**Background**

We build handling robots and sell them through dealers and cell builders. Their customers are turning shops that want one arm to load two lathes from a roller conveyor, through doors that a person now reaches into. We need a six-axis machine tending arm, delivered with its handling tool and the air and signal supply for it. We have our own machining, gear cutting, heat treatment, paint and assembly. Around us are foundries, forges, die casters, moulders, sheet-metal and rubber shops, and makers of drives, pneumatics and electronics.

**Goals**

- Carry 50 kg at the flange, tool included, with its centre of gravity up to 200 mm ahead of the flange and 100 mm off its axis.
- Reach 2050 mm from the upright turning axis to the wrist centre, and also work with the wrist centre within 450 mm of the shoulder axis.
- Turn 180° either way on the base.
- Move the three main axes at 150°/s, the next two at 220°/s and the flange at 300°/s.
- Repeat within ±0.1 mm at the flange.
- Take out a finished part and load a blank of up to 4 kg in one visit to the chuck. The grip must hold if the air fails.
- Let motors be changed in the cell without taking a joint apart.

**Constraints**

- 1,500 a year.
- Mass up to 650 kg.
- Base within 650 x 650 mm, sockets included. The turning column, without the arm, stays within a radius of 420 mm.
- Four M20 floor anchors on 380 x 480 mm. Tool flange to ISO 9409-1-100-6-M8.
- Our existing cabinet feeds 200 V servo motors and 90 V brakes, 2.5 kW on average. Shop air is 0.49 MPa. Eight inputs, eight outputs and air must arrive on the upper arm.
- IP54, in coolant mist and chips.
- An overrun of any of the three main axes meets a mechanical stop. Every axis holds its load when power is lost.

**Design reasoning**

**What the stretched arm asks of its joints**

I start with the worst pose, the arm straight out and level. The load's centre is then 1.90 + 0.175 + 0.20 = 2.275 m from the shoulder axis J2, and 50 kg there gives 1,120 N m. By my weight estimates the links add about 1,880, so J2 must hold some 3,000 N m. At the elbow, J3, load and forearm make about 1,030 N m. At J4 and J5 the load's lever is √(0.375² + 0.10²) = 0.388 m, or 190 N m. J6 sees 49 N m.

The reach splits into 150 mm from the turning axis to J2, an 870 mm lower arm, and a forearm of 1016 mm set 170 mm above J3: 150 + 870 + √(1016² + 170²) = 2050 mm.

I could drive the elbow from the column through a parallel linkage, which takes J3's 12.5 kg motor off the arm. But a linkage that keeps 30° from both its dead points turns the elbow by only 120°, and from the straight arm to 450 mm takes 154°. With a motor at the elbow, J3 travels from -80° to 190°, and the wrist comes in to 358 mm.

J2 gets a motor of 30 N m at stall and a 129:1 reducer. At 80% efficiency that is 3,100 N m, 3% above the need. J1 uses the same motor through 28:100 teeth and a hollow reducer, 124.5:1 in all, rated 1,960 N m. J3 has a 12 N m motor at 134.8:1, rated 1,176 N m. All six reducers are bought two-stage cycloidal units whose main bearings also carry the joint, so I need no separate slewing bearings. J1's unit bears 8,820 N m of tilt in service. I estimate that J2's peak of 7,000 N m makes about 7,800 there with the arm level, but some 9,000 with it upright, since the arm's inertia then pushes 344 mm above the reducer. In that pose the controller must hold J2 to 90% of its peak torque, a limit that isn't in the model yet. It brings the tilt down to about 8,100, to be confirmed with weighed links.

**Getting the motors out of the wrist**

The simple wrist has the J5 and J6 motors beside their joints. At 4.6 kg each, and a metre further out than in the elbow, they would add 90 N m to J2 and leave it under 1% in hand instead of 3%. I put all three wrist motors in the elbow, round the forearm's axis. Each has a 24-tooth pinion on one of three 64-tooth wheels in a row. The first wheel drives the hollow J4 reducer, the second a tube, and the third a shaft inside the tube. Mitre gears turn the corner at J5, and three spur gears in the fork's leg carry J6 on to a last mitre pair and the flange's reducer.

The shaft's thinnest place is the 9 mm neck behind its spline. A motor peak of 9 N m gives 24 N m there and 168 MPa of shear. Tempered 42CrMo4 yields in shear at about 375, but fatigue in the neck has yet to be calculated. Both long shafts are cut from tempered stock and not quenched, so that they stay straight.

J4's bearings carry the whole forearm. I estimate 2,320 N m of tilt at J3's peak, so that reducer gets larger main bearings, 100 x 126 x 11, good for 2,500. That is 8% in hand on an estimate without J1's peak, so the tilt under both must be worked out.

The forearm is an A356 casting. Its tube, 122 mm outside and 106 inside, weighs 7.7 kg/m, where iron would weigh 20. At 2,320 N m it is stressed to 30 MPa. The ribbed neck at the wrist, 80 over 62 mm, carries under half of that moment and comes out about the same before its ribs are counted.

**A full turn that still has a stop**

A fixed dog against a fixed post would stop J1 some 5° short of its half turn, because both have width. I let the dog swing 28° either way between the cheeks of its block, and contact comes at about 182°. The drive's peak of 4,900 N m puts about 19 kN on the post. Dog and post are 42CrMo4; a runaway at full speed bends them, and they are then replaced.

J2 runs onto two rubber buffers, one for each direction. At 175°/s the load alone brings ½ x 50 x (2.275 x 3.05)² = 1,200 J, far more than one of them takes. Larger polyurethane buffers must replace them, sized for the links and the motor as well. They need wider seats on the turret and a stouter lug on the arm, and the force on both has still to be worked out. J3 has a steel block with two polyurethane buffers. I estimate that one of them takes 460 J in 15 mm at 100 kN, and it is replaced afterwards. The load alone brings that much at 1.405 m, so the buffer must be sized again with forearm and motor.

**How the pieces are made**

Base, turret, lower arm, gear case, wrist body and fork are sand castings in iron. They are hollow, with gear rooms and cable ways that cores form, and at 1,500 a year patterns make sense. The elbow housing and the forearm are A356, also sand cast. They get 1.2° of draft and 2.5 mm of stock on faces that are machined. The motor and elbow covers are pressure die-cast, and the duct cover comes from a gravity die. Flat covers are laser-cut.

Gears are 16MnCr5, hobbed or milled, then carburised. We have no tooth grinder, so the flanks stay as quenched and each mesh is given 0.12 mm of backlash. Shims behind the mitre gears set their mesh.

**Harness, air and tool**

Loose cables would catch on lathe doors. The harness rises through a 58 mm tube in J1, crosses to a duct on the column's left, enters the lower arm on J2's axis, and passes a 44 mm tube in J3. Clamps hold it on both sides of each of these joints. Where it twists it consists of fine single wires, screened encoder pairs and a 6 mm hose, all in a loose braid. Its tool signals and air end at a plate on the elbow. From there a valve box on the elbow's right side feeds the tool through a conduit along the forearm. Its loops hang free, and must be tried at the doors.

The tool carries two grippers, 18° apart, so one takes the finished part while the other holds the blank. At 0.49 MPa the 40 mm piston closes with 517 N. A 3:1 wedge with 45% losses makes that 850 N at the jaws, and friction of 0.3 holds 255 N. A 4 kg blank at 175°/s and 2.43 m pulls with 91 N, or 99 N with its weight. Check valves in the hose coupler keep the pressure in.

**Order of assembly, and service**

The turret with its J1 reducer goes onto the base, then the J2 drive and the lower arm. The elbow is built on a bench and bolted on. The shafts and forearm follow, then the wrist as a shimmed unit. The harness is drawn in after that, and only then do the J1, J6 and J5 motors close its path. Every motor lies under a bolted cover. J4's is fitted before J5's and J6's, so I expect to take those two out first. Each grease room has an inlet and an outlet that are reached from outside.

**Against the brief**

- Payload: not yet sure at J2. The other joints meet it on rated torque, with J3 at 1,176 N m against 1,030, J4 and J5 at 265 against about 205 with the hand's own weight, and J6 at 167 against 49. J2 has only 3% in hand, on estimated weights, so the links must be weighed. The gear case takes 50 N m of J2's torque by being iron, about 4.8 kg heavier than aluminium at 1.07 m.
- Reach 2050 mm and inner reach 358 mm: met.
- Turn of 180° either way: met; the stop acts from about 182°.
- Speed: met, at 175, 250 and 355°/s. J6's motor also turns with J4 and J5; 300°/s remains possible while both run at 250.
- Repeatability: to be tested. Play in J5's gears can take ±0.055 mm, and J6's as much again at the flange's bolts. At ±0.11 together, splines and meshes must be made closer unless the load takes up the play.
- One visit with a 4 kg blank: missed for solid blanks over 28 mm, since the fingers close on 16 to 28 mm and hold wider parts only by a bore. They need steps on the inside. Grip and air-failure hold are to be tested. Wide parts foul the neighbouring gripper, and short ones must stand proud of the chuck, so part sizes must be asked for.
- Motor change: to be tested. No joint has to come apart, but the arm must be propped, since each brake sits in its motor, and getting past the harness and the valve box has to be tried. Three steel screw props, for lower arm, forearm and hand, must come with the robot, and aren't drawn yet. Each is to be rated for 5 kN; the loaded arm, level and propped at the elbow, brings 3,000 / 0.87 = 3,450 N.
- Mass: 582 kg by estimate, met.
- Base: 569 x 550 mm with its sockets, met. Column radius: 373 mm, met.
- Anchors on 380 x 480 mm, and flange with six M8 on 100 mm: met.
- Cabinet, air and signals: met in wiring; the average of 2.5 kW is to be tested.
- IP54: to be tested. The cast and sheet covers have gaskets or O-rings; the bought sockets and battery box must bring their own.
- Stops on three axes: missed at J2, whose buffers are too small; fitted at J1 and J3, where the energy of an overrun is still to be worked out. A brake on every motor: fitted. Stopping and holding are to be tested.

Two places go on the test rig first. With J1 and J3 both at their peaks I estimate a stress amplitude of 71 MPa in the gear case. A356 bears about 75, too little in hand for what holds up the forearm, so the case is ductile iron, which bears about twice as much. The elbow housing, still A356, carries the same moments, and its stress must be calculated before release. The aluminium elbow housing grows more than the iron. At 45 K of warming a round dowel on one side would shift the case by 95 x 45 x 0.00001 = 0.04 mm, so three diamond pins, each free along its radius, keep it central. And the harness's life in twist is unproven.

The model that follows still has J2's rubber buffers, and fingers without steps on the inside. Both must be changed before I release the arm.

design.py (build123d, millimetres) builds the pieces and their assembly, and ends with product, the parts list, where each made piece names the folder of its shop programs. Its other words: bodies: what moves as one, the first standing still; joins: how the copies of a body hold; joints: a tree, each at 0 in the pose drawn; stops: copies that meet at the end of a range; loops: pins that close a linkage; couples: gears, screws, belts and cables; order: each copy with the way it comes from, and how far; show: about six seconds of the product at work; stands: false if it is held, hung or bolted down; mounted: what a wall, door or bench holds; yearly: how many are made in a year; spec: the ratings, loads, sizes and flows of such a product; drives: what moves each axis; tools: tool points with their payload; harnesses: wires and cables with their ends, holds and runs, cut to length; tolerances: datums, sizes and fits that matter, by piece. Part 1 of 6:

FILE: design.py
"""Six-axis machine tending arm, 50 kg payload, 2050 mm reach, with its valve box, dress pack and double gripper.

Each link is drawn in a frame of its own at the zero pose: x forward, y to the left, z up.
Outlines across an axis are (y, z) for "X", (x, z) for "Y" and (x, y) for "Z"; a third number rounds the corner.
Turned profiles are (diameter, level); a third number chamfers the corner.
"""
import math
from functools import cache
from typing import NamedTuple

from build123d import *


# ---------------------------------------------------------------- kinds of feature

UNIT = {"X": Vector(1, 0, 0), "Y": Vector(0, 1, 0), "Z": Vector(0, 0, 1)}
CENTRE = [(0, 0)]
# ISO 4762 and ISO 273, by size: pitch, head, key, clearance hole, counterbore
METRIC = {3: (0.5, 5.5, 2.5, 3.4, 6.5), 4: (0.7, 7, 3, 4.5, 8), 5: (0.8, 8.5, 4, 5.5, 9.5), 6: (1, 10, 5, 6.6, 11),
          8: (1.25, 13, 6, 9, 14), 10: (1.5, 16, 8, 11, 17), 12: (1.75, 18, 10, 13.5, 20), 16: (2, 24, 14, 17.5, 26)}
TAP_DRILL = {3: 2.5, 4: 3.3, 5: 4.2, 6: 5, 8: 6.8, 10: 8.5, 12: 10.2, 16: 14}
COUNTERSINK = 2.24  # ISO 10642: the head, in diameters


def polar(radius, angle, centre=(0, 0)):
    return centre[0] + radius * math.cos(math.radians(angle)), centre[1] + radius * math.sin(math.radians(angle))


def circle_of(count, diameter, first=0, centre=(0, 0)):
    return [polar(diameter / 2, first + 360 * k / count, centre) for k in range(count)]


def grid(us, vs):
    return [(u, v) for u in us for v in vs]


def oblong(u0, u1, v0, v1, radius=0):
    return [(u0, v0, radius), (u1, v0, radius), (u1, v1, radius), (u0, v1, radius)]


def square(centre, side, radius):
    return oblong(centre[0] - side / 2, centre[0] + side / 2, centre[1] - side / 2, centre[1] + side / 2, radius)


def both_sides(half):
    """An outline from its half, mirrored about the first coordinate's axis."""
    return half + [(p[0], -p[1], *p[2:]) for p in reversed(half) if p[1]]


def winding(points):
    """1 for an outline that runs anticlockwise, else -1."""
    return 1 if sum(a[0] * b[1] - a[1] * b[0] for a, b in zip(points, points[1:] + points[:1])) > 0 else -1


def inset(points, by):
    """The outline with each side moved inward."""
    up, moved = Vector(0, 0, winding(points)), []
    for before, p, after in zip(points[-1:] + points[:-1], points, points[1:] + points[:1]):
        m, n = (up.cross(Vector(b[0] - a[0], b[1] - a[1]).normalized()) for a, b in ((before, p), (p, after)))
        shift = (m + n) * (by / (1 + m.dot(n)))
        radius = max(p[2] - math.copysign(1, m.cross(n).dot(up)) * by, 3) if len(p) > 2 and p[2] else 0
        moved.append((p[0] + shift.X, p[1] + shift.Y, radius))
    return moved


def spot(axis, level, p=(0, 0)):
    return Vector({"X": (level, p[0], p[1]), "Y": (p[0], level, p[1]), "Z": (p[0], p[1], level)}[axis])


def toward(way, level=0, p=(0, 0), turn=0):
    """A place whose z points that way."""
    axis = way[1]
    plane = Plane(spot(axis, level, p), x_dir=UNIT["Y" if axis == "X" else "X"], z_dir=UNIT[axis] * int(way[0] + "1"))
    return plane.location * Rot(0, 0, turn)


def point(frame, *p):
    return (frame * Pos(*p)).position


def heading(frame, *v):
    return point(frame, *v) - frame.position


class Cut(NamedTuple):
    """A machined feature along an axis, from its mouth to its floor."""
    kind: str  # face (points are its outline), back (of a flange), spot (a spot face behind its hole), bore, seat (H7, with a lead-in), drill, sink (a countersunk hole), ream or tap
    name: str
    axis: str
    mouth: float
    floor: float
    points: list
    d: float = 0
    cored: float = 0  # the diameter that is open before the cut; of a countersink, its mouth
    frame: Location = Location()

    @property
    def side(self):
        return 1 if self.mouth > self.floor else -1


class Bolts(NamedTuple):
    """A set of ISO 4762 screws: the heads bear at seat, the thread starts at joint."""
    name: str
    size: int
    length: int
    axis: str
    seat: float
    joint: float
    points: list
    sink: float = 0  # depth of the counterbore or spot face
    frame: Location = Location()
    lock: bool = False  # set with thread lock
    flush: bool = False  # countersunk, ISO 10642: the heads end at seat

    @property
    def side(self):
        return 1 if self.seat > self.joint else -1

    def tapped(self):
        floor = self.seat - self.side * (self.length + 1.6 * METRIC[self.size][0])
        return [Cut("tap", self.name, self.axis, self.joint, floor, self.points, self.size, frame=self.frame)]

    def cleared(self):
        *_, hole, counterbore = METRIC[self.size]
        if self.flush:
            return [Cut("sink", self.name, self.axis, self.seat, self.joint, self.points, hole, COUNTERSINK * self.size, self.frame)]
        sunk = Cut("bore", self.name, self.axis, self.seat + self.side * self.sink, self.seat, self.points, counterbore, frame=self.frame)
        return [sunk] * bool(self.sink) + [Cut("drill", self.name, self.axis, self.seat, self.joint - self.side * 0.5, self.points, hole, frame=self.frame)]

    def places(self):
        return [self.frame * toward("+-"[self.side < 0] + self.axis, self.seat, p) for p in self.points]

    def of(self, place):
        """The same screws as a piece sees them whose z axis runs along them."""
        seats, joints = ([point(place.inverse() * self.frame, spot(self.axis, level, p)) for p in self.points] for level in (self.seat, self.joint))
        return self._replace(axis="Z", seat=round(seats[0].Z, 4), joint=round(joints[0].Z, 4), points=[(p.X, p.Y) for p in seats], frame=Location())


class Motor(NamedTuple):
    """A servo motor; z = 0 is its flange's face, and the shaft points to +z."""
    name: str
    square: float
    corner: float
    flange: float
    pilot: float
    circle: float
    bolt: int
    body: float
    length: float
    shaft: float
    shaft_length: float
    key: float  # DIN 6885
    end_screw: int
    washer: tuple
    cap: tuple  # the encoder's cap, across x and y
    power: tuple  # mouths of the sockets
    signal: tuple
    out: str  # the way that they face
    plug: int  # M40, M23 or M17
    bearing: tuple
    o_ring: float
    kg: float
    kilowatts: float
    stall: int  # N m
    peak: int
    rpm: int
    amps: int  # at stall


class Reducer(NamedTuple):
    """A two-stage cycloidal reducer; z = 0 is its carrier's face, and the first stage lies toward +z."""
    name: str
    length: float
    carrier: float
    sun: float
    case: list  # steps: diameter, from, to
    shaft: list  # profile of the input
    ratio: float
    rated: int  # N m
    tilting: int  # N m that the main bearings bear in service
    case_ring: int  # bores of the O-rings on the case and on the carrier's face
    carrier_ring: int
    stub: tuple = ()  # splined end of the input: from, to
    input_bearings: tuple = ()  # where they begin
    heavy: tuple = ()  # bore, diameter and width of main bearings that are let into case and carrier
    post_share: float = 0.68  # diameter of the carrier's posts, as a share of the span

    @property
    def journal(self):
        """The diameter that the main bearings and the seal sit on."""
        return self.heavy[0] if self.heavy else round(0.92 * self.carrier)

    @property
    def bearing(self):
        return self.heavy or (self.journal, self.carrier, self.level(0.13))

    @property
    def span(self):
        return (self.journal - self.sun) / 2

    @property
    def cranks(self):
        return circle_of(3, self.sun + self.span)

    @property
    def posts(self):
        return circle_of(3, self.sun + 1.2 * self.span, 60)

    @property
    def post(self):
        return round(self.post_share * self.span)

    def level(self, share):
        return round(share * self.length, 1)


class Gear(NamedTuple):
    module: float
    teeth: int
    start: float
    end: float
    backlash: float

    @property
    def tip(self):
        return self.module * (self.teeth + 2)


class Clamp(NamedTuple):
    """A cable clamp DIN 3015, of two like halves."""
    name: str
    group: int
    bore: float
    width: float
    height: float
    pitch: float


# ---------------------------------------------------------------- axes and pose

SHOULDER_X, SHOULDER_Z = 150, 565
ARM_LENGTH, ELBOW_RISE, FOREARM_LENGTH, HAND_LENGTH = 870, 170, 1016, 175
J2_AT, J3_AT, J4_AT = (SHOULDER_X, SHOULDER_Z), (0, ARM_LENGTH), (0, ELBOW_RISE)
POSE = {"J1": -6, "J2": -14, "J3": -4, "J4": 0, "J5": -18 * 360 / 64, "J6": 0}
RANGE = {"J1": (-180, 180), "J2": (-90, 135), "J3": (-80, 190), "J4": (-360, 360), "J5": (-125, 125), "J6": (-360, 360)}

BASE = Rot(0, 0, 180)
TURRET = BASE * Rot(0, 0, POSE["J1"])
ARM = TURRET * Pos(SHOULDER_X, 0, SHOULDER_Z) * Rot(0, POSE["J2"], 0)
ELBOW = ARM * Pos(0, 0, ARM_LENGTH) * Rot(0, -POSE["J3"], 0)
FOREARM = ELBOW * Pos(0, 0, ELBOW_RISE) * Rot(POSE["J4"], 0, 0)
WRIST = FOREARM * Pos(FOREARM_LENGTH, 0, 0)
HAND = WRIST * Rot(0, -POSE["J5"], 0)
TOOL = HAND * toward("+X", HAND_LENGTH, turn=POSE["J6"])

DRAFT = 1.2  # degrees, on sand castings
LEAN = math.tan(math.radians(DRAFT))
STOCK = 2.5  # on cast faces that are machined
LEAD_IN = 0.6
SLIP = 0.04  # off the diameter of a made pilot
TIGHT = 0.012  # interference of a pin, or of a bearing ring; of a small bearing one ring is tight and the other slides
WARM_TIGHT = 0.00045  # of a ring in aluminium, as a share of its diameter: the seat stays tight through 45 K of warming
SNUG = 0.01  # off a shaft that a ring slides on
BOND = 0.02  # play of a ring that is bonded to its shaft or into its seat
SEAL_TIGHT = 0.1  # on the rubber rim of a shaft seal
SHIM = 0.5  # behind each mitre gear, chosen in steps of 0.02 to set its mesh
END_FLOAT = 0.3  # between a collar and a bearing
# Flanks stay as quenched, for want of a tooth grinder. Of the 0.12 in a mesh of the wrist, seats take 0.043 at worst, growth 0.032 and ovality 0.036
BACKLASH = 0.06  # off each gear's tooth
SPLINE_PLAY = {12: 0.04, 30: 0.06}  # off a spline's shaft, by its teeth. Shafts' splines are left soft, and enter a hub that the quench has drawn in by 0.11 or 0.16
GASKET, GASKET_GAP = 1, 0.8  # rubber, on machined faces
FOAM, FOAM_GAP = 2, 1.4  # closed cells, under a rim that stays as cast
CORD, GROOVE_DEPTH, GROOVE_WIDTH = 2, 1.6, 2.8  # O-rings: squeezed by 20%, in grooves filled to 70%
TICK = (0.15, 0.3)  # width and depth of an engraved line

# ---------------------------------------------------------------- bought drives

LARGE = Motor("Shoulder motor", 174, 224, 20, 114.3, 200, 12, 200, 245, 32, 45, 10, 8, (8.4, 40, 4), (110, 110), (-20, 113, -181), (22, 103, -155), "+Z", 40, (35, 72, 17), 120,
              kg=26, kilowatts=4.5, stall=30, peak=76, rpm=4000, amps=28)
MEDIUM = Motor("Elbow motor", 130, 162, 14, 110, 145, 8, 175, 215, 24, 42, 8, 6, (6.4, 30, 4), (100, 64), (5, 49, -193), (25, -49, -193), "+X", 23, (30, 62, 16), 115,
               kg=12.5, kilowatts=2.7, stall=12, peak=35, rpm=4000, amps=12)
SMALL = Motor("Wrist motor", 90, 116, 10, 80, 100, 6, 145, 180, 19, 40, 6, 6, (6.4, 22, 4), (80, 38), (0, 32, -151), (0, -32, -151), "-Z", 17, (25, 47, 12), 83,
              kg=4.6, kilowatts=1, stall=4, peak=9, rpm=5000, amps=5)
SHAFT_SHOULDER, PILOT_HEIGHT = 5, 3

J1_REDUCER = Reducer("J1 reducer", 98, 250, 90, [(346, 6, 92), (280, 92, 100)],
                     [(68, 40), (90, 40), (90, 99), (122, 99), (122, 108), (80, 108), (80, 144, 1), (68, 144)], 34.86, 1960, 8820, 285, 75)
J2_REDUCER = Reducer("J2 reducer", 125, 262, 50, [(280, 6, 35), (330, 35, 60), (280, 60, 100)],
                     [(0, 80), (50, 80), (50, 190, 1), (32, 190, 1), (32, 148), (0, 148)], 129, 3136, 7056, 283, 0)
J3_REDUCER = Reducer("J3 reducer", 74, 176, 72, [(250, 5, 34), (199, 34, 62)],
                     [(53, 30), (72, 30), (72, 76), (100, 76), (100, 85), (60, 85), (60, 117, 1), (53, 117)], 36.75, 1176, 2450, 204, 60)
# Forearm, wrist and 50 kg tilt the J4 bearings by 860 N m at rest and 2320 N m at J3's peak torque. With balls of 7.5 they bear 2500, and twice that in an emergency stop
J4_REDUCER = Reducer("J4 reducer", 60, 118, 48, [(165, 4, 46), (130, 46, 58)],
                     [(38, 24), (48, 24), (48, 62), (80, 62), (80, 72, 0.5), (44, 72), (44, 76, 0.5), (38, 76)], 36.57, 265, 2500, 132, 100, heavy=(100, 126, 11))
J5_REDUCER = Reducer("J5 reducer", 54, 112, 20, [(128, 4, 36), (152, 36, 50)],
                     [(0, -12), (20, -12), (20, 8.5), (22, 8.5), (22, 36), (20, 36), (20, 54), (0, 54)], 41, 265, 780, 124, 100, (-37.5, -12), (1.5, 36), post_share=0.77)
J6_REDUCER = Reducer("J6 reducer", 38, 86, 20, [(126, 5, 36), (96, 36, 40)],
                     [(0, 3.5), (20, 3.5), (20, 10), (22, 10), (22, 24), (20, 24), (20, 40), (0, 40)], 31, 167, 550, 98, 0, (40, 53), (3, 24))
INPUT_BEARING = (20, 32, 7)
PORT_O_RING = 8  # where a grease way passes from a link into a carrier

BEARINGS = {"3805": (25, 37, 10), "6001": (12, 28, 8), "6002": (15, 32, 9), "6207": (35, 72, 17), "6702": (15, 21, 4), "6805": (25, 37, 7), "6808": (40, 52, 7),
            "6809": (45, 58, 7), "6812": (60, 78, 10), "6816": (80, 100, 10), "6902": (15, 28, 7), "6908": (40, 62, 12)}
J1_SEAL, J3_SEAL, J5_SEAL = (65, 85, 10), (50, 68, 8), (45, 58, 7)  # DIN 3760
TUBE_SEAL, SHAFT_SEAL, J5_PINION_SEAL, J6_PINION_SEAL = (35, 47, 7), (16, 24, 7), (40, 65, 8), (15, 24, 7)  # at both ends of the dry forearm
SLEEVE_CLIP, SHAFT_CLIP = (33, 41, 1.5), (14.4, 17.9, 1.2)  # DIN 471 for 35; for 15 a snap ring without lugs, which a tube pushes on
END_WASHER = (5.3, 18, 2)  # hardened, since it bears on the ends of a hub's splines
SHAFT_SHIM, WHEEL_SHIM, SLEEVE_SHIM, FLANGE_SHIM = (15.1, 19, SHIM), (14.1, 20, SHIM), (35.1, 45, SHIM), (63, 71.8, SHIM)
IDLER_WASHER, EARTH_WASHER = (6.4, 17, 3), (8.4, 16, 1.6)  # DIN 7349, ISO 7089
# The harness is gripped as a trunk below the shoulder motors and as a branch above them; a guide, which it fills by a third, keeps it off the turret's wall as it twists
TRUNK, BRANCH, GUIDE = Clamp("Trunk clamp", 3, 21.3, 50, 36, 33), Clamp("Branch clamp", 2, 16, 42, 33, 26), Clamp("Harness guide", 5, 38, 71, 58, 52)
CLAMP_LENGTH, CLAMP_SINK = 30, 7


def motor_bolts(name, motor, length, place):
    return Bolts(name, motor.bolt, length, "Z", -motor.flange, 0, circle_of(4, motor.circle, 45), frame=place, lock=True)


def clamp_screws(name, clamp, place, length=40):
    return Bolts(name, 6, length, "Z", clamp.height - CLAMP_SINK, 0, grid((-clamp.pitch / 2, clamp.pitch / 2), [0]), CLAMP_SINK, place)


def sealed_seat(seat, o_ring):
    """A seat whose mouth has a step for an O-ring."""
    step = seat.mouth - seat.side * GROOVE_DEPTH
    return [seat._replace(kind="bore", name="O-ring step", floor=step, d=o_ring + 2 * GROOVE_WIDTH), seat._replace(mouth=step)]


def warm_seat(bearing):
    return round(BEARINGS[bearing][1] * (1 - WARM_TIGHT), 3)


def clamp_seat(screws):
    return [Cut("bore", "posts", "Z", STOCK + 0.5, 0, screws.points, 24, frame=screws.frame), *screws.tapped()]


def grease_port(place, depth):
    return [Cut("tap", "grease port", "Z", 3, -10, CENTRE, 8, frame=place), Cut("drill", "grease way", "Z", 3, -depth, CENTRE, 6, frame=place)]


def carrier_way(reducer, place, to_post=False):
    """The grease way through a carrier's flange and on to the middle of the discs, or to their windows round the nearest post, with the groove of its O-ring."""
    at, web = (place.position.X, place.position.Y), reducer.level(0.34)
    goal = min(reducer.posts, key=lambda post: math.dist(post, at)) if to_post else (0, 0)
    along, length = Pos(*at) * Rot(0, 0, math.degrees(math.atan2(goal[1] - at[1], goal[0] - at[0]))), math.dist(goal, at) - to_post * (reducer.post / 2 - 2)
    return [Cut("drill", "grease way", "Z", 0, web, [at], 6), Cut("bore", "O-ring", "Z", 0, GROOVE_DEPTH, [at], PORT_O_RING + CORD + GROOVE_WIDTH),
            Cut("face", "grease way", "Z", web, web - 4, oblong(-4, length, -4, 4, 3), frame=along)]


def side_outlet(way, port):
    """A link's grease way from the carrier's face to the port in its side."""
    inner, outer = way.position, port.position
    beyond = outer.Z + math.copysign(5, outer.Z - inner.Z)
    return [Cut("drill", "grease way", "Z", inner.Z, beyond, [(inner.X, inner.Y)], 7), *grease_port(port, math.hypot(outer.X - inner.X, outer.Y - inner.Y))]


def sleeve_seats(bolts, sleeve, side):
    """Seats of the centring sleeves round the first and the last screw: side is 1 in the piece under the heads, -1 in the tapped one."""
    return [Cut("seat", "centring sleeves", bolts.axis, bolts.joint, bolts.joint + side * bolts.side * (sleeve[2] / 2 + 0.2), [bolts.points[0], bolts.points[-1]], sleeve[1], frame=bolts.frame)]


def serrated(x, z, side, count=4, pitch=4, height=1):
    """Teeth on a gripping face; with side 1 they stand toward +x and run up from z, with -1 toward -x and down"""
    return [(x + side * height * (k % 2), z + side * k * pitch / 2) for k in range(2 * count + 1)]


def spline(teeth, start, end):
    return Gear(1, teeth, start, end, SPLINE_PLAY[teeth])


def meshed(mate, gear, direction, mate_turn=0):
    """The turn at which a gear meshes with its mate, from which it lies in that direction."""
    return direction + 180 + (180 + (direction - mate_turn) * mate.teeth) / gear.teeth


# ---------------------------------------------------------------- base

BASE_REAR, BASE_FRONT, BASE_HALF = -310, 225, 275
FOOT_HEIGHT, BASE_TOP, BASE_BOSS, BASE_CEILING, BOX_TOP, WINDOW_Y = 24, 151, 176, 140, 182, 205
FOOT = both_sides([(BASE_REAR - 2, 180, 8), (-250, BASE_HALF, 15), (-128, BASE_HALF, 15), (-100, 198, 10), (100, 198, 10), (128, BASE_HALF, 15), (BASE_FRONT, BASE_HALF, 15)])
ANCHORS, FOOT_TOP = grid((-190, 190), (-240, 240)), FOOT_HEIGHT + 4  # for M20, in spot faces
GUSSET, GUSSET_X = [(-216, 20), (216, 20), (140, 148), (-140, 148)], (-156, -138)  # a rib onto each rear foot
TRANSPORT_HOLES = grid([-275], (45, 105))
J1_PLACE = Pos(0, 0, BASE_BOSS - 4)
J1_CARRIER_BOLTS = Bolts("J1 carrier bolt", 16, 55, "Z", BASE_CEILING, BASE_BOSS - 4, circle_of(12, 196, 15), 4, lock=True)
# J1's grease enters the turret's gear room, sinks through the discs, and leaves through carrier and base
J1_WAY = Rot(0, 0, 330) * J1_PLACE * Pos(106, 0, 0)
J1_OUTLET = Rot(J1_WAY.orientation) * toward("+X", 139.7, (0, 162))
J1_TUBE = [(58, 0, 2), (104, 0, 0.5), (104, 6), (J1_SEAL[0], 6), (J1_SEAL[0], 204, 1), (58, 204, 1.5)]
J1_TUBE_PLACE = Pos(0, 0, BASE_CEILING - 6)
J1_TUBE_SCREWS = Bolts("J1 tube screw", 6, 16, "Z", BASE_CEILING - 6, BASE_CEILING, circle_of(4, 88, 45), lock=True)
PLATE = 3
WINDOW_COVER, BASE_WINDOW = oblong(-66, 66, 10, 148, 6), oblong(-46, 46, 32, 126, 14)
WINDOW_SCREWS = [Bolts(f"{name} base cover screw", 6, 12, "Y", side * (WINDOW_Y + GASKET_GAP + PLATE), side * WINDOW_Y, grid((-56, 56), (20, 138))) for name, side in (("Left", 1), ("Right", -1))]
CONNECTOR_PLATE, CONNECTOR_WINDOW, CONNECTOR_THICK = oblong(-141, 141, 6, 178, 6), oblong(-122, 122, 26, 158, 14), 4
CONNECTOR_X = BASE_REAR - GASKET_GAP - CONNECTOR_THICK
CONNECTOR_SCREWS = Bolts("Connector plate screw", 6, 16, "X", CONNECTOR_X, BASE_REAR, grid((-131, 0, 131), (15, 169)))
POWER_SOCKET, SIGNAL_SOCKET, AIR_INLET, BATTERY_AT = (88, 90), (28, 90), (-12, 45), (-72, 100)
SOCKET_HOLES, BATTERY_HOLES, HOLDER_HOLES = grid((-16, 16), (-51.5, 51.5)), grid([0], (-46, 46)), grid((-28, 28), (-46, 46))
SOCKET_SCREWS = Bolts("Socket screw", 4, 8, "X", CONNECTOR_X - 4, CONNECTOR_X, [(y + u, z + v) for y, z in (POWER_SOCKET, SIGNAL_SOCKET) for u, v in SOCKET_HOLES])
HOLDER_SCREWS = Bolts("Battery box screw", 4, 8, "X", CONNECTOR_X - 4, CONNECTOR_X, [(BATTERY_AT[0] + u, BATTERY_AT[1] + v) for u, v in HOLDER_HOLES])
BATTERY_SCREWS = Bolts("Battery lid screw", 4, 12, "X", CONNECTOR_X - 8, CONNECTOR_X, [(BATTERY_AT[0] + u, BATTERY_AT[1] + v) for u, v in BATTERY_HOLES])
CELL, CELLS = (34.2, 61.5), grid((-17.5, 17.5), (-17.5, 17.5))  # IEC LR20
EARTH_SCREW = Bolts("Earth screw", 8, 12, "X", BASE_REAR - 1.6, BASE_REAR, [(162, 40)])
BASE_CLAMP = toward("-Z", 95, (-135, 0), 90)
BASE_CLAMP_SCREWS = clamp_screws("Base clamp screw", TRUNK, BASE_CLAMP)
EARTH_BAR, EARTH_WAYS, EARTH_PITCH = (78, 10, 10), 8, 7
EARTH_BAR_PLACE = BASE_CLAMP * Pos(82, -30, 0)
EARTH_BAR_SCREWS = Bolts("Earth bar screw", 5, 20, "Z", EARTH_BAR[2], 0, grid((-33, 33), [0]), frame=EARTH_BAR_PLACE)
POST_X, POST_LENGTH, POST_FOOT, POST_HALF = -288, 40, 16, 8
POST_RUBBER, RUBBER_Z = 6, (25, 78)  # the sleeve's wall and ends
POST = [(-45, 0), (45, 0), (45, POST_FOOT), (POST_HALF, POST_FOOT, 9), (POST_HALF, 81, 3), (-POST_HALF, 81, 3), (-POST_HALF, POST_FOOT, 9), (-45, POST_FOOT)]
POST_BOLTS = Bolts("J1 stop bolt", 12, 30, "Z", BOX_TOP + POST_FOOT, BOX_TOP, grid([POST_X], (-30, 30)), lock=True)
BASE_CUTS = [
    Cut("face", "sole, rear half", "Z", -7, 0, oblong(-420, -20, -380, 380, 40)), Cut("face", "sole, front half", "Z", -7, 0, oblong(-30, 330, -380, 380, 40)),
    Cut("bore", "tube flange", "Z", BASE_CEILING - 4, BASE_CEILING, CENTRE, 110, 58),
    *sealed_seat(Cut("seat", "cable tube", "Z", BASE_CEILING, BASE_BOSS, CENTRE, J1_SEAL[0] + 0.1, 58), J1_SEAL[0]),
    *J1_CARRIER_BOLTS.cleared(), *J1_TUBE_SCREWS.tapped(), *clamp_seat(BASE_CLAMP_SCREWS), *clamp_seat(EARTH_BAR_SCREWS),
    Cut("face", "reducer boss", "Z", BASE_BOSS + 4, BASE_BOSS, oblong(-180, 230, -230, 230, 32)),
    Cut("seat", "J1 carrier", "Z", BASE_BOSS, BASE_BOSS - 4, CENTRE, J1_REDUCER.carrier, 58), *side_outlet(J1_WAY, J1_OUTLET),
    Cut("bore", "anchor spot faces", "Z", FOOT_HEIGHT + 6, FOOT_HEIGHT, ANCHORS, 38), Cut("drill", "anchor holes", "Z", FOOT_HEIGHT, -0.5, ANCHORS, 24),
    Cut("face", "stop pad", "Z", BOX_TOP + 4, BOX_TOP, oblong(-400, -180, -190, 190, 32)), *POST_BOLTS.tapped(),
    Cut("face", "connector face", "X", BASE_REAR - 7, BASE_REAR, oblong(-290, 290, -100, 280, 40)), *CONNECTOR_SCREWS.tapped(), *EARTH_SCREW.tapped(),
    *[Cut("face", "window", "Y", side * (WINDOW_Y + 7), side * WINDOW_Y, oblong(-90, 90, -100, 250, 32)) for side in (1, -1)],
    *WINDOW_SCREWS[0].tapped(), *WINDOW_SCREWS[1].tapped(),
    *[cut for side in (1, -1) for cut in (Cut("bore", "transport holes", "Y", side * 185, side * 181, TRANSPORT_HOLES, 24), Cut("tap", "transport holes", "Y", side * 181, side * 161, TRANSPORT_HOLES, 12))],
]

# ---------------------------------------------------------------- turret

TURRET_SOLE, TRAY_Z, SEAM_Y, HOOD_Y, RING_Y, TUNNEL_Y, TUNNEL_TOP = 264, 336, -35, 22, 100, 256, 395
RING_D, SEAM_ANGLE = 344, 18
HOOD_SIDE = [(-196, 314, 12), (200, 314, 12), (280, 436, 12), (268, 678, 12), (20, 678, 30), (-245, 602, 12), (-245, 378, 12)]
HOOD_PLAN = [(-260, -78), (-123, HOOD_Y, 25), (300, HOOD_Y), (300, -222), (222, -283, 20), (-110, -283, 60), (-260, -238)]
HOOD_ROOM = [(-186, TRAY_Z - 1, 8), (185, TRAY_Z - 1, 8), (250, 440, 8), (150, 658), (22, 658, 16), (-224, 586, 8), (-224, 384, 8)]
RING_WEB = [(60, 272), (206, 272, 8), (305, 494, 8), (60, 494)]
RING_FOOT = [(0, 272, 8), (186, 272, 8), (214, 290, 6), (180, 331, 8), (150, 420, 8), (0, 500, 8)]
TUNNEL = oblong(-125, 27, 270, TUNNEL_TOP, 14)
J1_PINION, J1_WHEEL = Gear(2.5, 28, 36, 57, BACKLASH), Gear(2.5, 100, 0, 18, BACKLASH)
J1_MOTOR_ANGLE, J1_WHEEL_Z = 250, 280
J1_MOTOR_AT = polar(J1_WHEEL.module * (J1_PINION.teeth + J1_WHEEL.teeth) / 2, J1_MOTOR_ANGLE)
J1_MOTOR = Pos(*J1_MOTOR_AT, TRAY_Z) * Rot(0, 0, SEAM_ANGLE - 90) * Rot(180, 0, 0)
J1_ROTOR = Pos(*J1_MOTOR_AT, TRAY_Z) * Rot(0, 0, meshed(J1_WHEEL, J1_PINION, J1_MOTOR_ANGLE)) * Rot(180, 0, 0)
J2_MOTOR = toward("+Y", SEAM_Y, J2_AT)
J2_PLACE = toward("-Y", 160, J2_AT)
J1_MOTOR_BOLTS, J2_MOTOR_BOLTS = motor_bolts("J1 motor bolt", LARGE, 35, J1_MOTOR), motor_bolts("J2 motor bolt", LARGE, 35, J2_MOTOR)
J1_CASE_BOLTS = Bolts("J1 case bolt", 12, 70, "Z", TURRET_SOLE - 50, TURRET_SOLE, circle_of(12, 316, J1_MOTOR_ANGLE)[1:], 40, lock=True)
J2_DRAW_BOLT = Bolts("J2 draw bolt", LARGE.end_screw, 80, "Z", LARGE.shaft_length + 61, LARGE.shaft_length, CENTRE, 9, J2_MOTOR, lock=True)
J2_CASE_HOLES = circle_of(16, 304, 11.25, J2_AT)
J2_RING_BOLTS = Bolts("J2 ring bolt", 12, 140, "Y", SEAM_Y + 13, RING_Y, [J2_CASE_HOLES[k] for k in (-1, 0, 2, 3, 4, 5)], 14, lock=True)  # round the motor cover, from its side
J2_CASE_BOLTS = Bolts("J2 case bolt", 12, 30, "Y", RING_Y + 12, RING_Y, [at for at in J2_CASE_HOLES if at not in J2_RING_BOLTS.points], 14, lock=True)
RING_MIDDLE = (J2_RING_BOLTS.seat + RING_Y) / 2  # the long holes are drilled from both ends
J1_WHEEL_SCREWS = Bolts("J1 gear screw", 6, 20, "Z", J1_WHEEL_Z + 11.5, J1_WHEEL_Z, circle_of(6, 104), 7, lock=True)
J1_BEARING_Z, J1_SEAL_Z = 305, 318
COVER_WASHER = (6.4, 12, 1.6)  # ISO 7089; the motor cover stands on one at each screw, and on foam tape all round
COVER_WALL, COVER_RIM, COVER_LIFT = 4.5, 16, COVER_WASHER[2]
COVER_FLANGE = COVER_LIFT + 6
MOTOR_COVER_FACETS = [
    [(25, -35, 660), (240, -35, 660), (25, -291, 660)], [(25, -35, 660), (25, -291, 660), (-225, -220, 588)],
    [(-226, -105, 400), (-226, -105, 588), (-222, -229, 400)], [(-222, -229, 400), (-222, -229, 588), (25, -291, 400)],
    [(25, -291, 400), (205, -291, 400), (25, -291, 660)], [(210, -291, 400), (210, -291, 660), (245, -257, 400)],
    [(245, -257, 400), (245, -257, 660), (251, -35, 400)], [(25, -291, 391), (165, -291, 391), (165, -264, 336)],
    [(165, -291, 391), (210, -291, 470), (245, -250, 440)], [(25, -291, 648), (205, -291, 648), (25, -283.5, 660)]]
SEAM_KNEE = (-12, SEAM_Y)
REAR_SEAM_Y = -103
SEAM = [(400, SEAM_Y), SEAM_KNEE, (SEAM_KNEE[0] + (REAR_SEAM_Y - SEAM_Y) / math.tan(math.radians(SEAM_ANGLE)), REAR_SEAM_Y), (-400, REAR_SEAM_Y), (-400, -1200), (400, -1200)]
TRAY = [(-262, 413), (-188, TRAY_Z), (192, TRAY_Z), (304, 499), (304, 700), (-262, 700)]
TRAY_SCREWS = Bolts("Tray screw", 6, 16, "Z", TRAY_Z + COVER_FLANGE, TRAY_Z, [(-165, -253), (-115, -266)])
SEAM_SCREWS = Bolts("Motor cover screw", 6, 16, "Y", SEAM_Y - COVER_FLANGE, SEAM_Y, [(60, 668), (150, 668), (235, 668), (259, 605), (259, 540), (259, 475)])
REAR_SCREWS = Bolts("Rear seam screw", 6, 16, "Y", REAR_SEAM_Y - COVER_FLANGE, REAR_SEAM_Y, grid([-234], (435, 495, 555)))
# The cover overhangs these three, so they go in from below
UNDER_SCREWS = Bolts("Lower tray screw", 6, 25, "Z", TRAY_Z - 15, TRAY_Z, grid((0, 93, 164), [-275]), 3)
COVER_SCREWS = [TRAY_SCREWS, UNDER_SCREWS, SEAM_SCREWS, REAR_SCREWS]
COVER_WASHERS = [toward("+Z" if screws.axis == "Z" else "-Y", screws.joint, at) for screws in COVER_SCREWS for at in screws.points]
TURRET_CLAMPS = [toward("-Y", 7, (-12, 445)), toward("-Y", -11, (-116, 500))]
TURRET_CLAMP_SCREWS = [clamp_screws("Middle turret clamp screw", GUIDE, TURRET_CLAMPS[0], 60), clamp_screws("Rear turret clamp screw", TRUNK, TURRET_CLAMPS[1])]
BUFFER = (50, 28)
BUFFER_SHELF = 573
# Each buffer stands square on its cast face, which leans by the draft
BUFFERS = [face * Rot(-DRAFT, 0, 0) * Pos(0, y, 0) for face, y in ((Pos(-78, 0, BUFFER_SHELF), 58), (Pos(200, 0, 307) * Rot(0, 50.3, 0), 69))]
DUCT_Y, DUCT_PLATE, DUCT_DEPTH, DUCT_EAR = 262, 6, 79, 4.5
DUCT = [(-120, 284, 14), (30, 284, 40), (160, 405, 60), (223, 520, 60), (223, 634, 66), (96, 634, 56), (62, 520, 60), (-30, 412, 40), (-120, 398, 14)]
DUCT_PLAN = [(-160, 0), (270, 0), (270, 8), (223, 36), (150, DUCT_DEPTH, 20), (-40, DUCT_DEPTH, 20), (-123, 34), (-160, 14)]
DUCT_EARS = [(229, 560), (140, 378), (-40, 278), (-126, 345), (22, 482), (155, 640)]
DUCT_WINDOW = oblong(-100, 2, 322, 374, 12)
DUCT_BOLTS = Bolts("Duct plate bolt", 8, 20, "Y", DUCT_Y, TUNNEL_Y, [(-100, 302), (-45, 302), (10, 302), (12, 380)], lock=True)
DUCT_SCREWS = Bolts("Duct cover screw", 6, 12, "Y", DUCT_Y + FOAM_GAP + DUCT_EAR, DUCT_Y, DUCT_EARS)
DOG_AT, DOG_Z, DOG_THICK, DOG_HALF, DOG_PIN_D = (194, 0), 229, 15, 16, 16
DOG = both_sides([(1 - DOG_HALF, DOG_HALF, 15), (54, DOG_HALF, 20), (100, 7, 6)])
DOG_BLOCK = oblong(177, 232, -66, 66, 6)
DOG_BOLTS = Bolts("Dog block bolt", 12, 35, "Z", TURRET_SOLE - 22, TURRET_SOLE, grid([190], (-53, -31, 31, 53)), 30, lock=True)
TURRET_PORTS = [Rot(0, 0, 145) * toward("+X", 197, (0, 294)), Rot(0, 0, -35) * toward("+X", 197, (0, 294)),
                toward("-Y", SEAM_Y, (120, 692)), toward("-Y", SEAM_Y, (180, 692))]
EYEBOLT_AT, EYEBOLT_Z, EYEBOLT_THREAD = (-160, 52), 332, 30  # for DIN 580 M16: a collar of 35 and a shank of 27
DATA_PLATE = Pos(-52, 0, TUNNEL_TOP) * Rot(-DRAFT, 0, 0) * Pos(0, 172, 0)
TURRET_CUTS = [
    Cut("bore", "sole", "Z", TURRET_SOLE - 7, TURRET_SOLE, CENTRE, 434, 272),
    Cut("seat", "J1 case", "Z", TURRET_SOLE, TURRET_SOLE + 9, CENTRE, 280, 272),
    Cut("seat", "centre gear bearing", "Z", J1_BEARING_Z - 1, J1_BEARING_Z + 10, CENTRE, 100 - TIGHT, 72),
    Cut("seat", "tube seal", "Z", J1_BEARING_Z + 10, J1_SEAL_Z + J1_SEAL[2], CENTRE, J1_SEAL[1], 72),
    *J1_CASE_BOLTS.tapped(), *DOG_BOLTS.tapped(), *UNDER_SCREWS.cleared(),
    Cut("face", "J1 motor pad", "Z", TRAY_Z + 4, TRAY_Z, [(-190, -98, 32), (-190, -325, 32), (186, -325, 32), (150, -40, 32), (-12, -40, 32)]),
    Cut("seat", "J1 motor pilot", "Z", TRAY_Z, TRAY_Z - 5, [J1_MOTOR_AT], LARGE.pilot, 84), *J1_MOTOR_BOLTS.tapped(), *TRAY_SCREWS.tapped(),
    Cut("face", "J2 motor pad", "Y", SEAM_Y - 4, SEAM_Y, square(J2_AT, 300, 149), 63),
    Cut("seat", "J2 motor pilot", "Y", SEAM_Y, SEAM_Y + 5, [J2_AT], LARGE.pilot, 100), *J2_MOTOR_BOLTS.tapped(), *SEAM_SCREWS.tapped(), *REAR_SCREWS.tapped(),
    *clamp_seat(TURRET_CLAMP_SCREWS[0]), *clamp_seat(TURRET_CLAMP_SCREWS[1]),
    Cut("bore", "shoulder ring", "Y", RING_Y + 4, RING_Y, [J2_AT], RING_D + 4, 272),
    Cut("seat", "J2 case", "Y", RING_Y, RING_Y - 42, [J2_AT], 280, 272), *J2_CASE_BOLTS.tapped(),
    *J2_RING_BOLTS._replace(joint=RING_MIDDLE).cleared(), *J2_RING_BOLTS._replace(seat=RING_Y, joint=RING_MIDDLE, sink=0).cleared(),
    Cut("face", "tunnel mouth", "Y", TUNNEL_Y + 7, TUNNEL_Y, oblong(-220, 120, 180, 490, 32)), *DUCT_BOLTS.tapped(),
    Cut("bore", "screw relief", "Y", TUNNEL_Y, TUNNEL_Y - 2, [DUCT_EARS[2]], 14),
    *[Cut("tap", "buffer stud", "Z", 1, -16, CENTRE, 10, frame=place) for place in BUFFERS],
    Cut("bore", "eyebolt seat", "Z", EYEBOLT_Z + 3, EYEBOLT_Z, [EYEBOLT_AT], 36), Cut("tap", "eyebolt", "Z", EYEBOLT_Z, EYEBOLT_Z - EYEBOLT_THREAD, [EYEBOLT_AT], 16),
    *[cut for place, depth in zip(TURRET_PORTS, (64, 64, 34, 34)) for cut in grease_port(place, depth)],
]

# ---------------------------------------------------------------- lower arm

ARM_PARTING, ARM_WALL = 172, 9
DISC_D, DISC_IN, DISC_OUT, PAD_Y, HEAD_IN, HEAD_OUT, HEAD_FLOOR = 310, 128, 194, 249, 150, 240, 170
# z, half width, half width and y of the inner face, y of the shoulder, half width and y of the outer face
ARM_ROWS = [(70, 136, 134, 129, 186, 58, 232), (180, 112, 110, 129, 200, 74, 240), (300, 85, 83, 129, 230, 69, 246), (422, 85, 83, 133, 236, 69, 252),
            (590, 85, 83, 133, 242, 69, 258), (675, 88, 86, 130, 231, 73, 247), (742, 104, 55, 130, 221, 89, 237)]
ARM_PAD = [(-66, -66, 64), (66, -66, 64), (74, 258, 16), (-74, 258, 16)]
ARM_HEAD = [(-110, 735, 14), (110, 735, 14), (114, ARM_LENGTH + 113, 111), (-114, ARM_LENGTH + 113, 111)]
ANVIL_BELOW, ANVIL_HALF, ANVIL_TAPER, ANVIL_Y = 162, 79, 13, 123  # a pad on the inner face, under the head, whose flanks meet J3's buffers
ANVIL = [(side * (ANVIL_HALF + 0.8 + down * math.tan(math.radians(ANVIL_TAPER))), ARM_LENGTH - ANVIL_BELOW - down, 4) for side, down in ((-1, 31), (1, 31), (1, -32), (-1, -32))]
HEAD_BOSS = oblong(-116, -100, 750, 780, 4)
FOOT_COVER = [(-67, 66, 6), (67, 66, 6), (72, 256, 14), (-72, 256, 14)]
FOOT_COVER_THICK, HEAD_COVER_THICK = 4, 4
FOOT_WINDOW = oblong(-48, 48, 78, 236, 12)
FOOT_COVER_SCREWS = Bolts("Foot cover screw", 6, 12, "Y", PAD_Y + GASKET_GAP + FOOT_COVER_THICK, PAD_Y, grid((-59, 59), (175, 243)))
FOOT_FLUSH_SCREWS = Bolts("Foot cover flush screw", 4, 12, "Y", FOOT_COVER_SCREWS.seat, PAD_Y, grid((-58, 58), [100]), flush=True)  # they pass under the duct
HEAD_COVER_SCREWS = Bolts("Head cover screw", 6, 16, "Y", HEAD_OUT + GASKET_GAP + HEAD_COVER_THICK, HEAD_OUT,
                          [polar(101, angle, J3_AT) for angle in (24, 71, 109, 156)] + grid((-100, 100), [815]) + grid((-99, 99), [762]) + grid((-64, 64), [746]))
HEAD_PLUG = (-63, 907)
J2_CARRIER = toward("-Y", 160, turn=90)
J2_CARRIER_BOLTS = Bolts("J2 carrier bolt", 12, 50, "Y", DISC_OUT - 6, 160, [polar(108, group + step) for group in (12, 168, 270) for step in (-18, -6, 6, 18)], 7, lock=True)
J3_CARRIER = toward("-Y", HEAD_IN + 3, J3_AT)
J3_CARRIER_BOLTS = Bolts("J3 carrier bolt", 12, 35, "Y", HEAD_FLOOR, HEAD_IN + 3, circle_of(9, 140, 90, J3_AT), lock=True)
J3_TUBE = [(44, 0, 2), (84, 0, 0.5), (84, 4), (J3_SEAL[0], 4), (J3_SEAL[0], 162, 1), (44, 162, 1.5)]
J3_TUBE_PLACE = toward("-Y", HEAD_FLOOR + 4, J3_AT)
J3_TUBE_SCREWS = Bolts("J3 tube screw", 5, 12, "Y", HEAD_FLOOR + 4, HEAD_FLOOR, circle_of(3, 70, 90, J3_AT), lock=True)
ARM_CLAMPS = [toward("+Y", 192, (0, 212)), toward("+Y", 197, (0, 772))]
ARM_CLAMP_SCREWS = [clamp_screws("Arm foot clamp screw", BRANCH, ARM_CLAMPS[0]), clamp_screws("Arm head clamp screw", BRANCH, ARM_CLAMPS[1])]
EARTH_LUG, TOOTHED_WASHER = 1, (6.4, 11, 0.7)  # the ring terminal under the head, and under it a washer DIN 6797 A that bites into the iron
EARTH_STUD = Bolts("Earth stud", 6, 12, "Z", TOOTHED_WASHER[2] + EARTH_LUG, 0, CENTRE, frame=toward("+Y", 186, (32, 150)))
LUG, LUG_TIP = [(56, 182, 8), (88, 182, 8), (114, 277, 8), (56, 277, 8)], 36
COLLAR = (100, 116, TUNNEL_Y - PAD_Y)
# Grease enters J2 and J3 through their carriers, crosses the discs and leaves by the plugs on the motors' side
J2_INLET, J3_INLET = toward("+Y", DISC_OUT - 2, polar(108, 318)), toward("+Y", HEAD_FLOOR, HEAD_PLUG)
ARM_CUTS = [
    Cut("seat", "J2 carrier", "Y", 156, 160, CENTRE, J2_REDUCER.carrier, 92),
    Cut("bore", "head, inner face", "Y", HEAD_IN - 4, HEAD_IN, [J3_AT], 254, 44),
    Cut("seat", "J3 carrier", "Y", HEAD_IN, HEAD_IN + 3, [J3_AT], J3_REDUCER.carrier, 44),
    Cut("face", "foot cover pad", "Y", PAD_Y + 4, PAD_Y, oblong(-160, 160, -150, 300, 32)),
    Cut("face", "head rim", "Y", HEAD_OUT + 4, HEAD_OUT, oblong(-200, 200, 726, 1070, 32)),
    Cut("bore", "head floor", "Y", HEAD_FLOOR + 4, HEAD_FLOOR, [J3_AT], 164, 44),
    *sealed_seat(Cut("seat", "cable tube", "Y", HEAD_FLOOR, HEAD_IN + 2, [J3_AT], J3_SEAL[0] + 0.1, 44), J3_SEAL[0]),
    *J2_CARRIER_BOLTS.cleared(), *J3_CARRIER_BOLTS.cleared(), *J3_TUBE_SCREWS.tapped(), *FOOT_COVER_SCREWS.tapped(), *HEAD_COVER_SCREWS.tapped(),
    *FOOT_FLUSH_SCREWS.tapped(), *clamp_seat(ARM_CLAMP_SCREWS[0]), *clamp_seat(ARM_CLAMP_SCREWS[1]), *clamp_seat(EARTH_STUD),
    Cut("bore", "grease port", "Z", 4, 0, CENTRE, 20, frame=J2_INLET), *grease_port(J2_INLET, 33), *grease_port(J3_INLET, 18),
    Cut("face", "runner stub", "Y", ARM_PARTING + 23, ARM_PARTING - 13, oblong(-50, 50, -DISC_D / 2 - 24, 0.7 - DISC_D / 2, 7)),
]

# ---------------------------------------------------------------- elbow

ELBOW_FRONT, ELBOW_LEFT, ELBOW_RIGHT, BULGE_Y, MOTOR_WALL, GEAR_WALL, ELBOW_WALL = 131, 119, -148, -212, 106, 14, 9
RIM_ANGLE, RIM_TOP = 35, (118, 300)
RIM = Pos(RIM_TOP[0], 0, RIM_TOP[1]) * Rot(0, -RIM_ANGLE, 0)
ELBOW_SIDE = [(137, -72, 8), (137, 305, 6), (114, 305, 6), (-229, 65, 8), (-211, -25, 60), (-172, -103, 55)]  # as cast, at the parting
ELBOW_BULGE = [(137, -72, 8), (137, 56, 8), (56, 56, 20), (-50, 117, 20), (-54, 188, 6), (-229, 65, 8), (-211, -25, 60), (-172, -103, 55)]
ELBOW_PLAN = [(-240, -2), (-116, ELBOW_LEFT - 1, 12), (150, ELBOW_LEFT - 1), (150, -230), (-240, -230)]
ELBOW_POCKET, POCKET_Y = [(-235, -120), (-122, -120), (-122, 92, 8), (-235, 22)], 46
ELBOW_END = [(ELBOW_RIGHT, -140), (-32, -140), (140, -14), (140, 238), (58, 320), (-98, 320), (ELBOW_RIGHT, 236, 12)]
BULGE_END = [(-260, -140), (-80, -140), (-80, 234), (-260, 72)]
COVER_PLAN = [(0, 76, 8), (-72, 117, 12), (-284, 117, 12), (-412, 14, 8), (-412, -211, 8), (-328, -211, 12), (-230, -147, 12), (-112, -147, 12), (0, -109, 8)]
# The opening under the cover is eased in the corner by the left front screw, where the forearm's moments bend the rim most
ELBOW_MOUTH = [(x, y, 100 if k == 1 else radius) for k, (x, y, radius) in enumerate(inset(COVER_PLAN, 14))]
# A rib under the J4 motor ties the front wall to the left wall and to J3's gear room, and runs out into the front wall in rounds
RIB_FRONT = MOTOR_WALL + 2
ELBOW_RIB = [(0, 104), (60, 86), (38, 100, 4), (RIB_FRONT, 125, 12), (RIB_FRONT, 90), (120, 90), (120, 170), (RIB_FRONT, 170), (RIB_FRONT, 150, 12)]
ELBOW_RIB_PLAN = [(-10, 50), (RIB_FRONT, 50, 44), (RIB_FRONT, 0), (130, 0), (130, 130), (-10, 130)]

ELBOW_COVER_FACETS = [
    [(-95, 92, 290), (-95, -127, 290), (90, 0, 290)], [(-95, 92, 290), (-95, -127, 290), (-144, 92, 252)],
    [(-144, 92, 252), (-144, -127, 252), (-160, 0, 112)], [(-95, 93, 290), (-144, 93, 252), (-81, 99, 164)],
    [(-144, 93, 252), (-81, 99, 164), (-161, 25, 106)], [(50, 99, 258), (42, 89, 290), (100, 57, 290)],
    [(-95, -126, 290), (-144, -126, 252), (-60, -130, 178)], [(-95, -126, 290), (100, -98, 290), (10, -130, 226)]]
ELBOW_COVER_FLARE = [*ELBOW_COVER_FACETS[1:3], [(-144, -122, 250), (-76, -130, 166), (-160, -196, 108)], [(-144, -100, 250), (-76, -95, 166), (-160, -95, 108)]]
ELBOW_COVER_SCREWS = Bolts("Elbow cover screw", 6, 16, "Z", GASKET_GAP + 6, 0, [(-8, 66), (-8, -10), (-8, -92), (-72, 108), (-172, 109), (-280, 109), (-343, 59), (-404, 9),
                                                                             (-404, -98), (-404, -196), (-305, -186), (-215, -139), (-116, -139)], frame=RIM)
SIDE_COVER = [(92, -71, 8), (92, 27, 10), (-51, 111, 16), (-150, 111, 8), (-222, 60, 8), (-206, -23, 55), (-169, -97, 50)]
# The lower rear corner has no screw, since its boss would stand over the J3 motor's pad
SIDE_COVER_SCREWS = Bolts("Side cover screw", 6, 16, "Y", BULGE_Y - GASKET_GAP - PLATE, BULGE_Y, [(84, -63), (84, 22), (16, 62), (-54, 103), (-138, 102), (-208, 28), (-108, -85), (-10, -73)])
J3_PINION, J3_WHEEL = Gear(2, 24, 36, 55, BACKLASH), Gear(2, 88, 0, 16, BACKLASH)
J3_MOTOR_AT = (-J3_WHEEL.module * (J3_PINION.teeth + J3_WHEEL.teeth) / 2, 0)
J3_MOTOR = toward("+Y", GEAR_WALL, J3_MOTOR_AT)
J3_ROTOR = J3_MOTOR * Rot(0, 0, meshed(J3_WHEEL, J3_PINION, 180))
J3_WHEEL_Y, J3_BEARING_Y, J3_SEAL_Y = 68, 36, 24
J3_PLACE, J3_WHEEL_PLACE = toward("-Y", HEAD_IN + 3), toward("-Y", J3_WHEEL_Y)
J3_MOTOR_BOLTS = motor_bolts("J3 motor bolt", MEDIUM, 30, J3_MOTOR)
J3_CASE_BOLTS = Bolts("J3 case bolt", 10, 35, "Y", ELBOW_LEFT + 17, ELBOW_LEFT, circle_of(12, 228, 15), 13, lock=True)
J3_WHEEL_SCREWS = Bolts("J3 gear screw", 6, 16, "Y", J3_WHEEL_Y - 9, J3_WHEEL_Y, circle_of(6, 84), 8, lock=True)
ELBOW_CLAMP = toward("+Z", -BRANCH.height / 2, (0, -110))
ELBOW_CLAMP_SCREWS = clamp_screws("Elbow clamp screw", BRANCH, ELBOW_CLAMP)
SERVICE_PLATE, SERVICE_WINDOW = oblong(-196, -66, -56, 42, 6), oblong(-174, -84, -42, 28, 12)
SERVICE_SCREWS = Bolts("Service plate screw", 6, 16, "X", ELBOW_FRONT + GASKET_GAP + PLATE, ELBOW_FRONT, grid((-187, -75), (-47, 33)))
TOOL_SOCKET, AIR_OUTLET = (-108, -8), (-144, -8)
STOP_PAD, STOP_Y, STOP_FOOT = (60, 22, 25), (54, 144), 23
STOP_LEDGE = STOP_Y[1] - STOP_PAD[1] - 1
# Each buffer lies flat on its side of the lower arm's anvil 2 degrees beyond the end of J3's travel
STOP_PADS = [Rot(0, end + 2 * side, 0) * Pos(-side * ANVIL_HALF, STOP_Y[1] - STOP_PAD[1] / 2, -ANVIL_BELOW) * Rot(0, side * (90 + ANVIL_TAPER), 0) * Pos(0, 0, -STOP_PAD[2])
             for end, side in zip(RANGE["J3"], (-1, 1))]
STOP_BLOCK = [(ELBOW_FRONT - 1, 30), (ELBOW_FRONT + STOP_FOOT + 1, 30), (ELBOW_FRONT + STOP_FOOT + 1, 56, 11), (192, 59, 5), (201, 88, 5), (149, 164), (ELBOW_FRONT - 12, 164), (ELBOW_FRONT - 12, 70, 5)]
STOP_RELIEFS, STOP_RIB, STOP_PIN, STOP_PINS = [(85, 70), (95, 104), (104, 127)], 116, (8, 28), [(76, 60), (94, 83)]
STOP_BOLTS = Bolts("J3 stop bolt", 12, 50, "X", ELBOW_FRONT + STOP_FOOT, ELBOW_FRONT, grid([106], (72, 94, 116)) + grid((67, 92), [43]), lock=True)
BUFFER_SCREWS = Bolts("J3 buffer screw", 4, 10, "Z", 3, 0, grid((-15, 15), [0]), STOP_PAD[2] - 3, lock=True)
J3_ZERO = 33  # degrees above the forearm's direction
ZERO_PLATE = toward("+Y", STOP_Y[1], polar(188, J3_ZERO), -45)
ELBOW_PORTS = [Rot(0, angle, 0) * toward("-Z", -109, (0, 62)) for angle in (-15, 15)]

# The wrist's three motors stand round the forearm's axis, and each drives one of three wheels in a row. The J6 wheel stands in a double-row bearing
# of the elbow's wall, the J4 wheel in a bearing of the gear case, and the J5 wheel runs on both. The longest pinion bends its shaft by 55 MPa
WHEEL = Gear(1.5, 64, 0, 12, BACKLASH)
WHEEL_X = {"J4": 174, "J5": 155, "J6": 136}
PINIONS = {axis: Gear(WHEEL.module, 24, x - MOTOR_WALL - 1, x - MOTOR_WALL + 13, BACKLASH) for axis, x in WHEEL_X.items()}
MOTOR_ANGLE = {"J4": 45, "J5": 135, "J6": 225}
MOTOR_AT = {axis: polar(WHEEL.module * (WHEEL.teeth + PINIONS[axis].teeth) / 2, angle, J4_AT) for axis, angle in MOTOR_ANGLE.items()}
WRIST_MOTORS = {axis: toward("+X", MOTOR_WALL, at, 90) for axis, at in MOTOR_AT.items()}
J6_TURN = -POSE["J5"]  # tilting the hand turns the J6 shaft
WRIST_ROTORS = {axis: toward("+X", MOTOR_WALL, at, meshed(WHEEL, PINIONS[axis], MOTOR_ANGLE[axis], J6_TURN * (axis == "J6"))) for axis, at in MOTOR_AT.items()}
WRIST_MOTOR_BOLTS = {axis: motor_bolts(f"{axis} motor bolt", SMALL, 20, place) for axis, place in WRIST_MOTORS.items()}
CASE_FRONT, CASE_LUG = 214, 172
GEAR_CASE_PLACE, J4_PLACE = toward("+X", ELBOW_FRONT, J4_AT), toward("-X", 260, J4_AT)
GEAR_CASE_BOLTS = Bolts("Gear case bolt", 8, 55, "X", CASE_LUG, ELBOW_FRONT, [polar(109, angle, J4_AT) for angle in (-50, 8, 62, 118, 170, 215, 262)], 4, lock=True)
# The aluminium housing grows more than the iron case; three diamond pins, each free along its radius, keep both on one axis
DOWEL_ANGLES = (0, 94, 188)
GEAR_CASE_DOWELS = [polar(95, angle, J4_AT) for angle in DOWEL_ANGLES]
J4_CASE_BOLTS = Bolts("J4 case bolt", 8, 45, "X", CASE_FRONT + 32, CASE_FRONT, circle_of(12, 147, 15, J4_AT), 11, lock=True)
J4_WHEEL_SCREWS = Bolts("J4 gear screw", 5, 16, "X", WHEEL_X["J4"] + 7, WHEEL_X["J4"] + 14, circle_of(6, 66, 0, J4_AT), 8, lock=True)
CASE_PORTS = [Rot(0, 0, angle) * toward("+X", 100, (0, 48)) for angle in (25, 285)]
CASE_DEPTH = CASE_FRONT - ELBOW_FRONT
J4_BEARING_X, J6_BEARING_X, CASE_WEB = J4_WHEEL_SCREWS.joint, ELBOW_FRONT - 8, (58, 70.5)
# Inside, where no pinion runs, a flat thickens the wall behind the lower left lug, which takes the largest share of the forearm's moments
CASE_FLAT, CASE_FLAT_ANGLE = 72, -42
WAVE_SPRING, WAVE_FREE = (45, 51.5, 2), 4  # keeps the row together with 25 to 80 N over its 1.1 mm of scatter either way
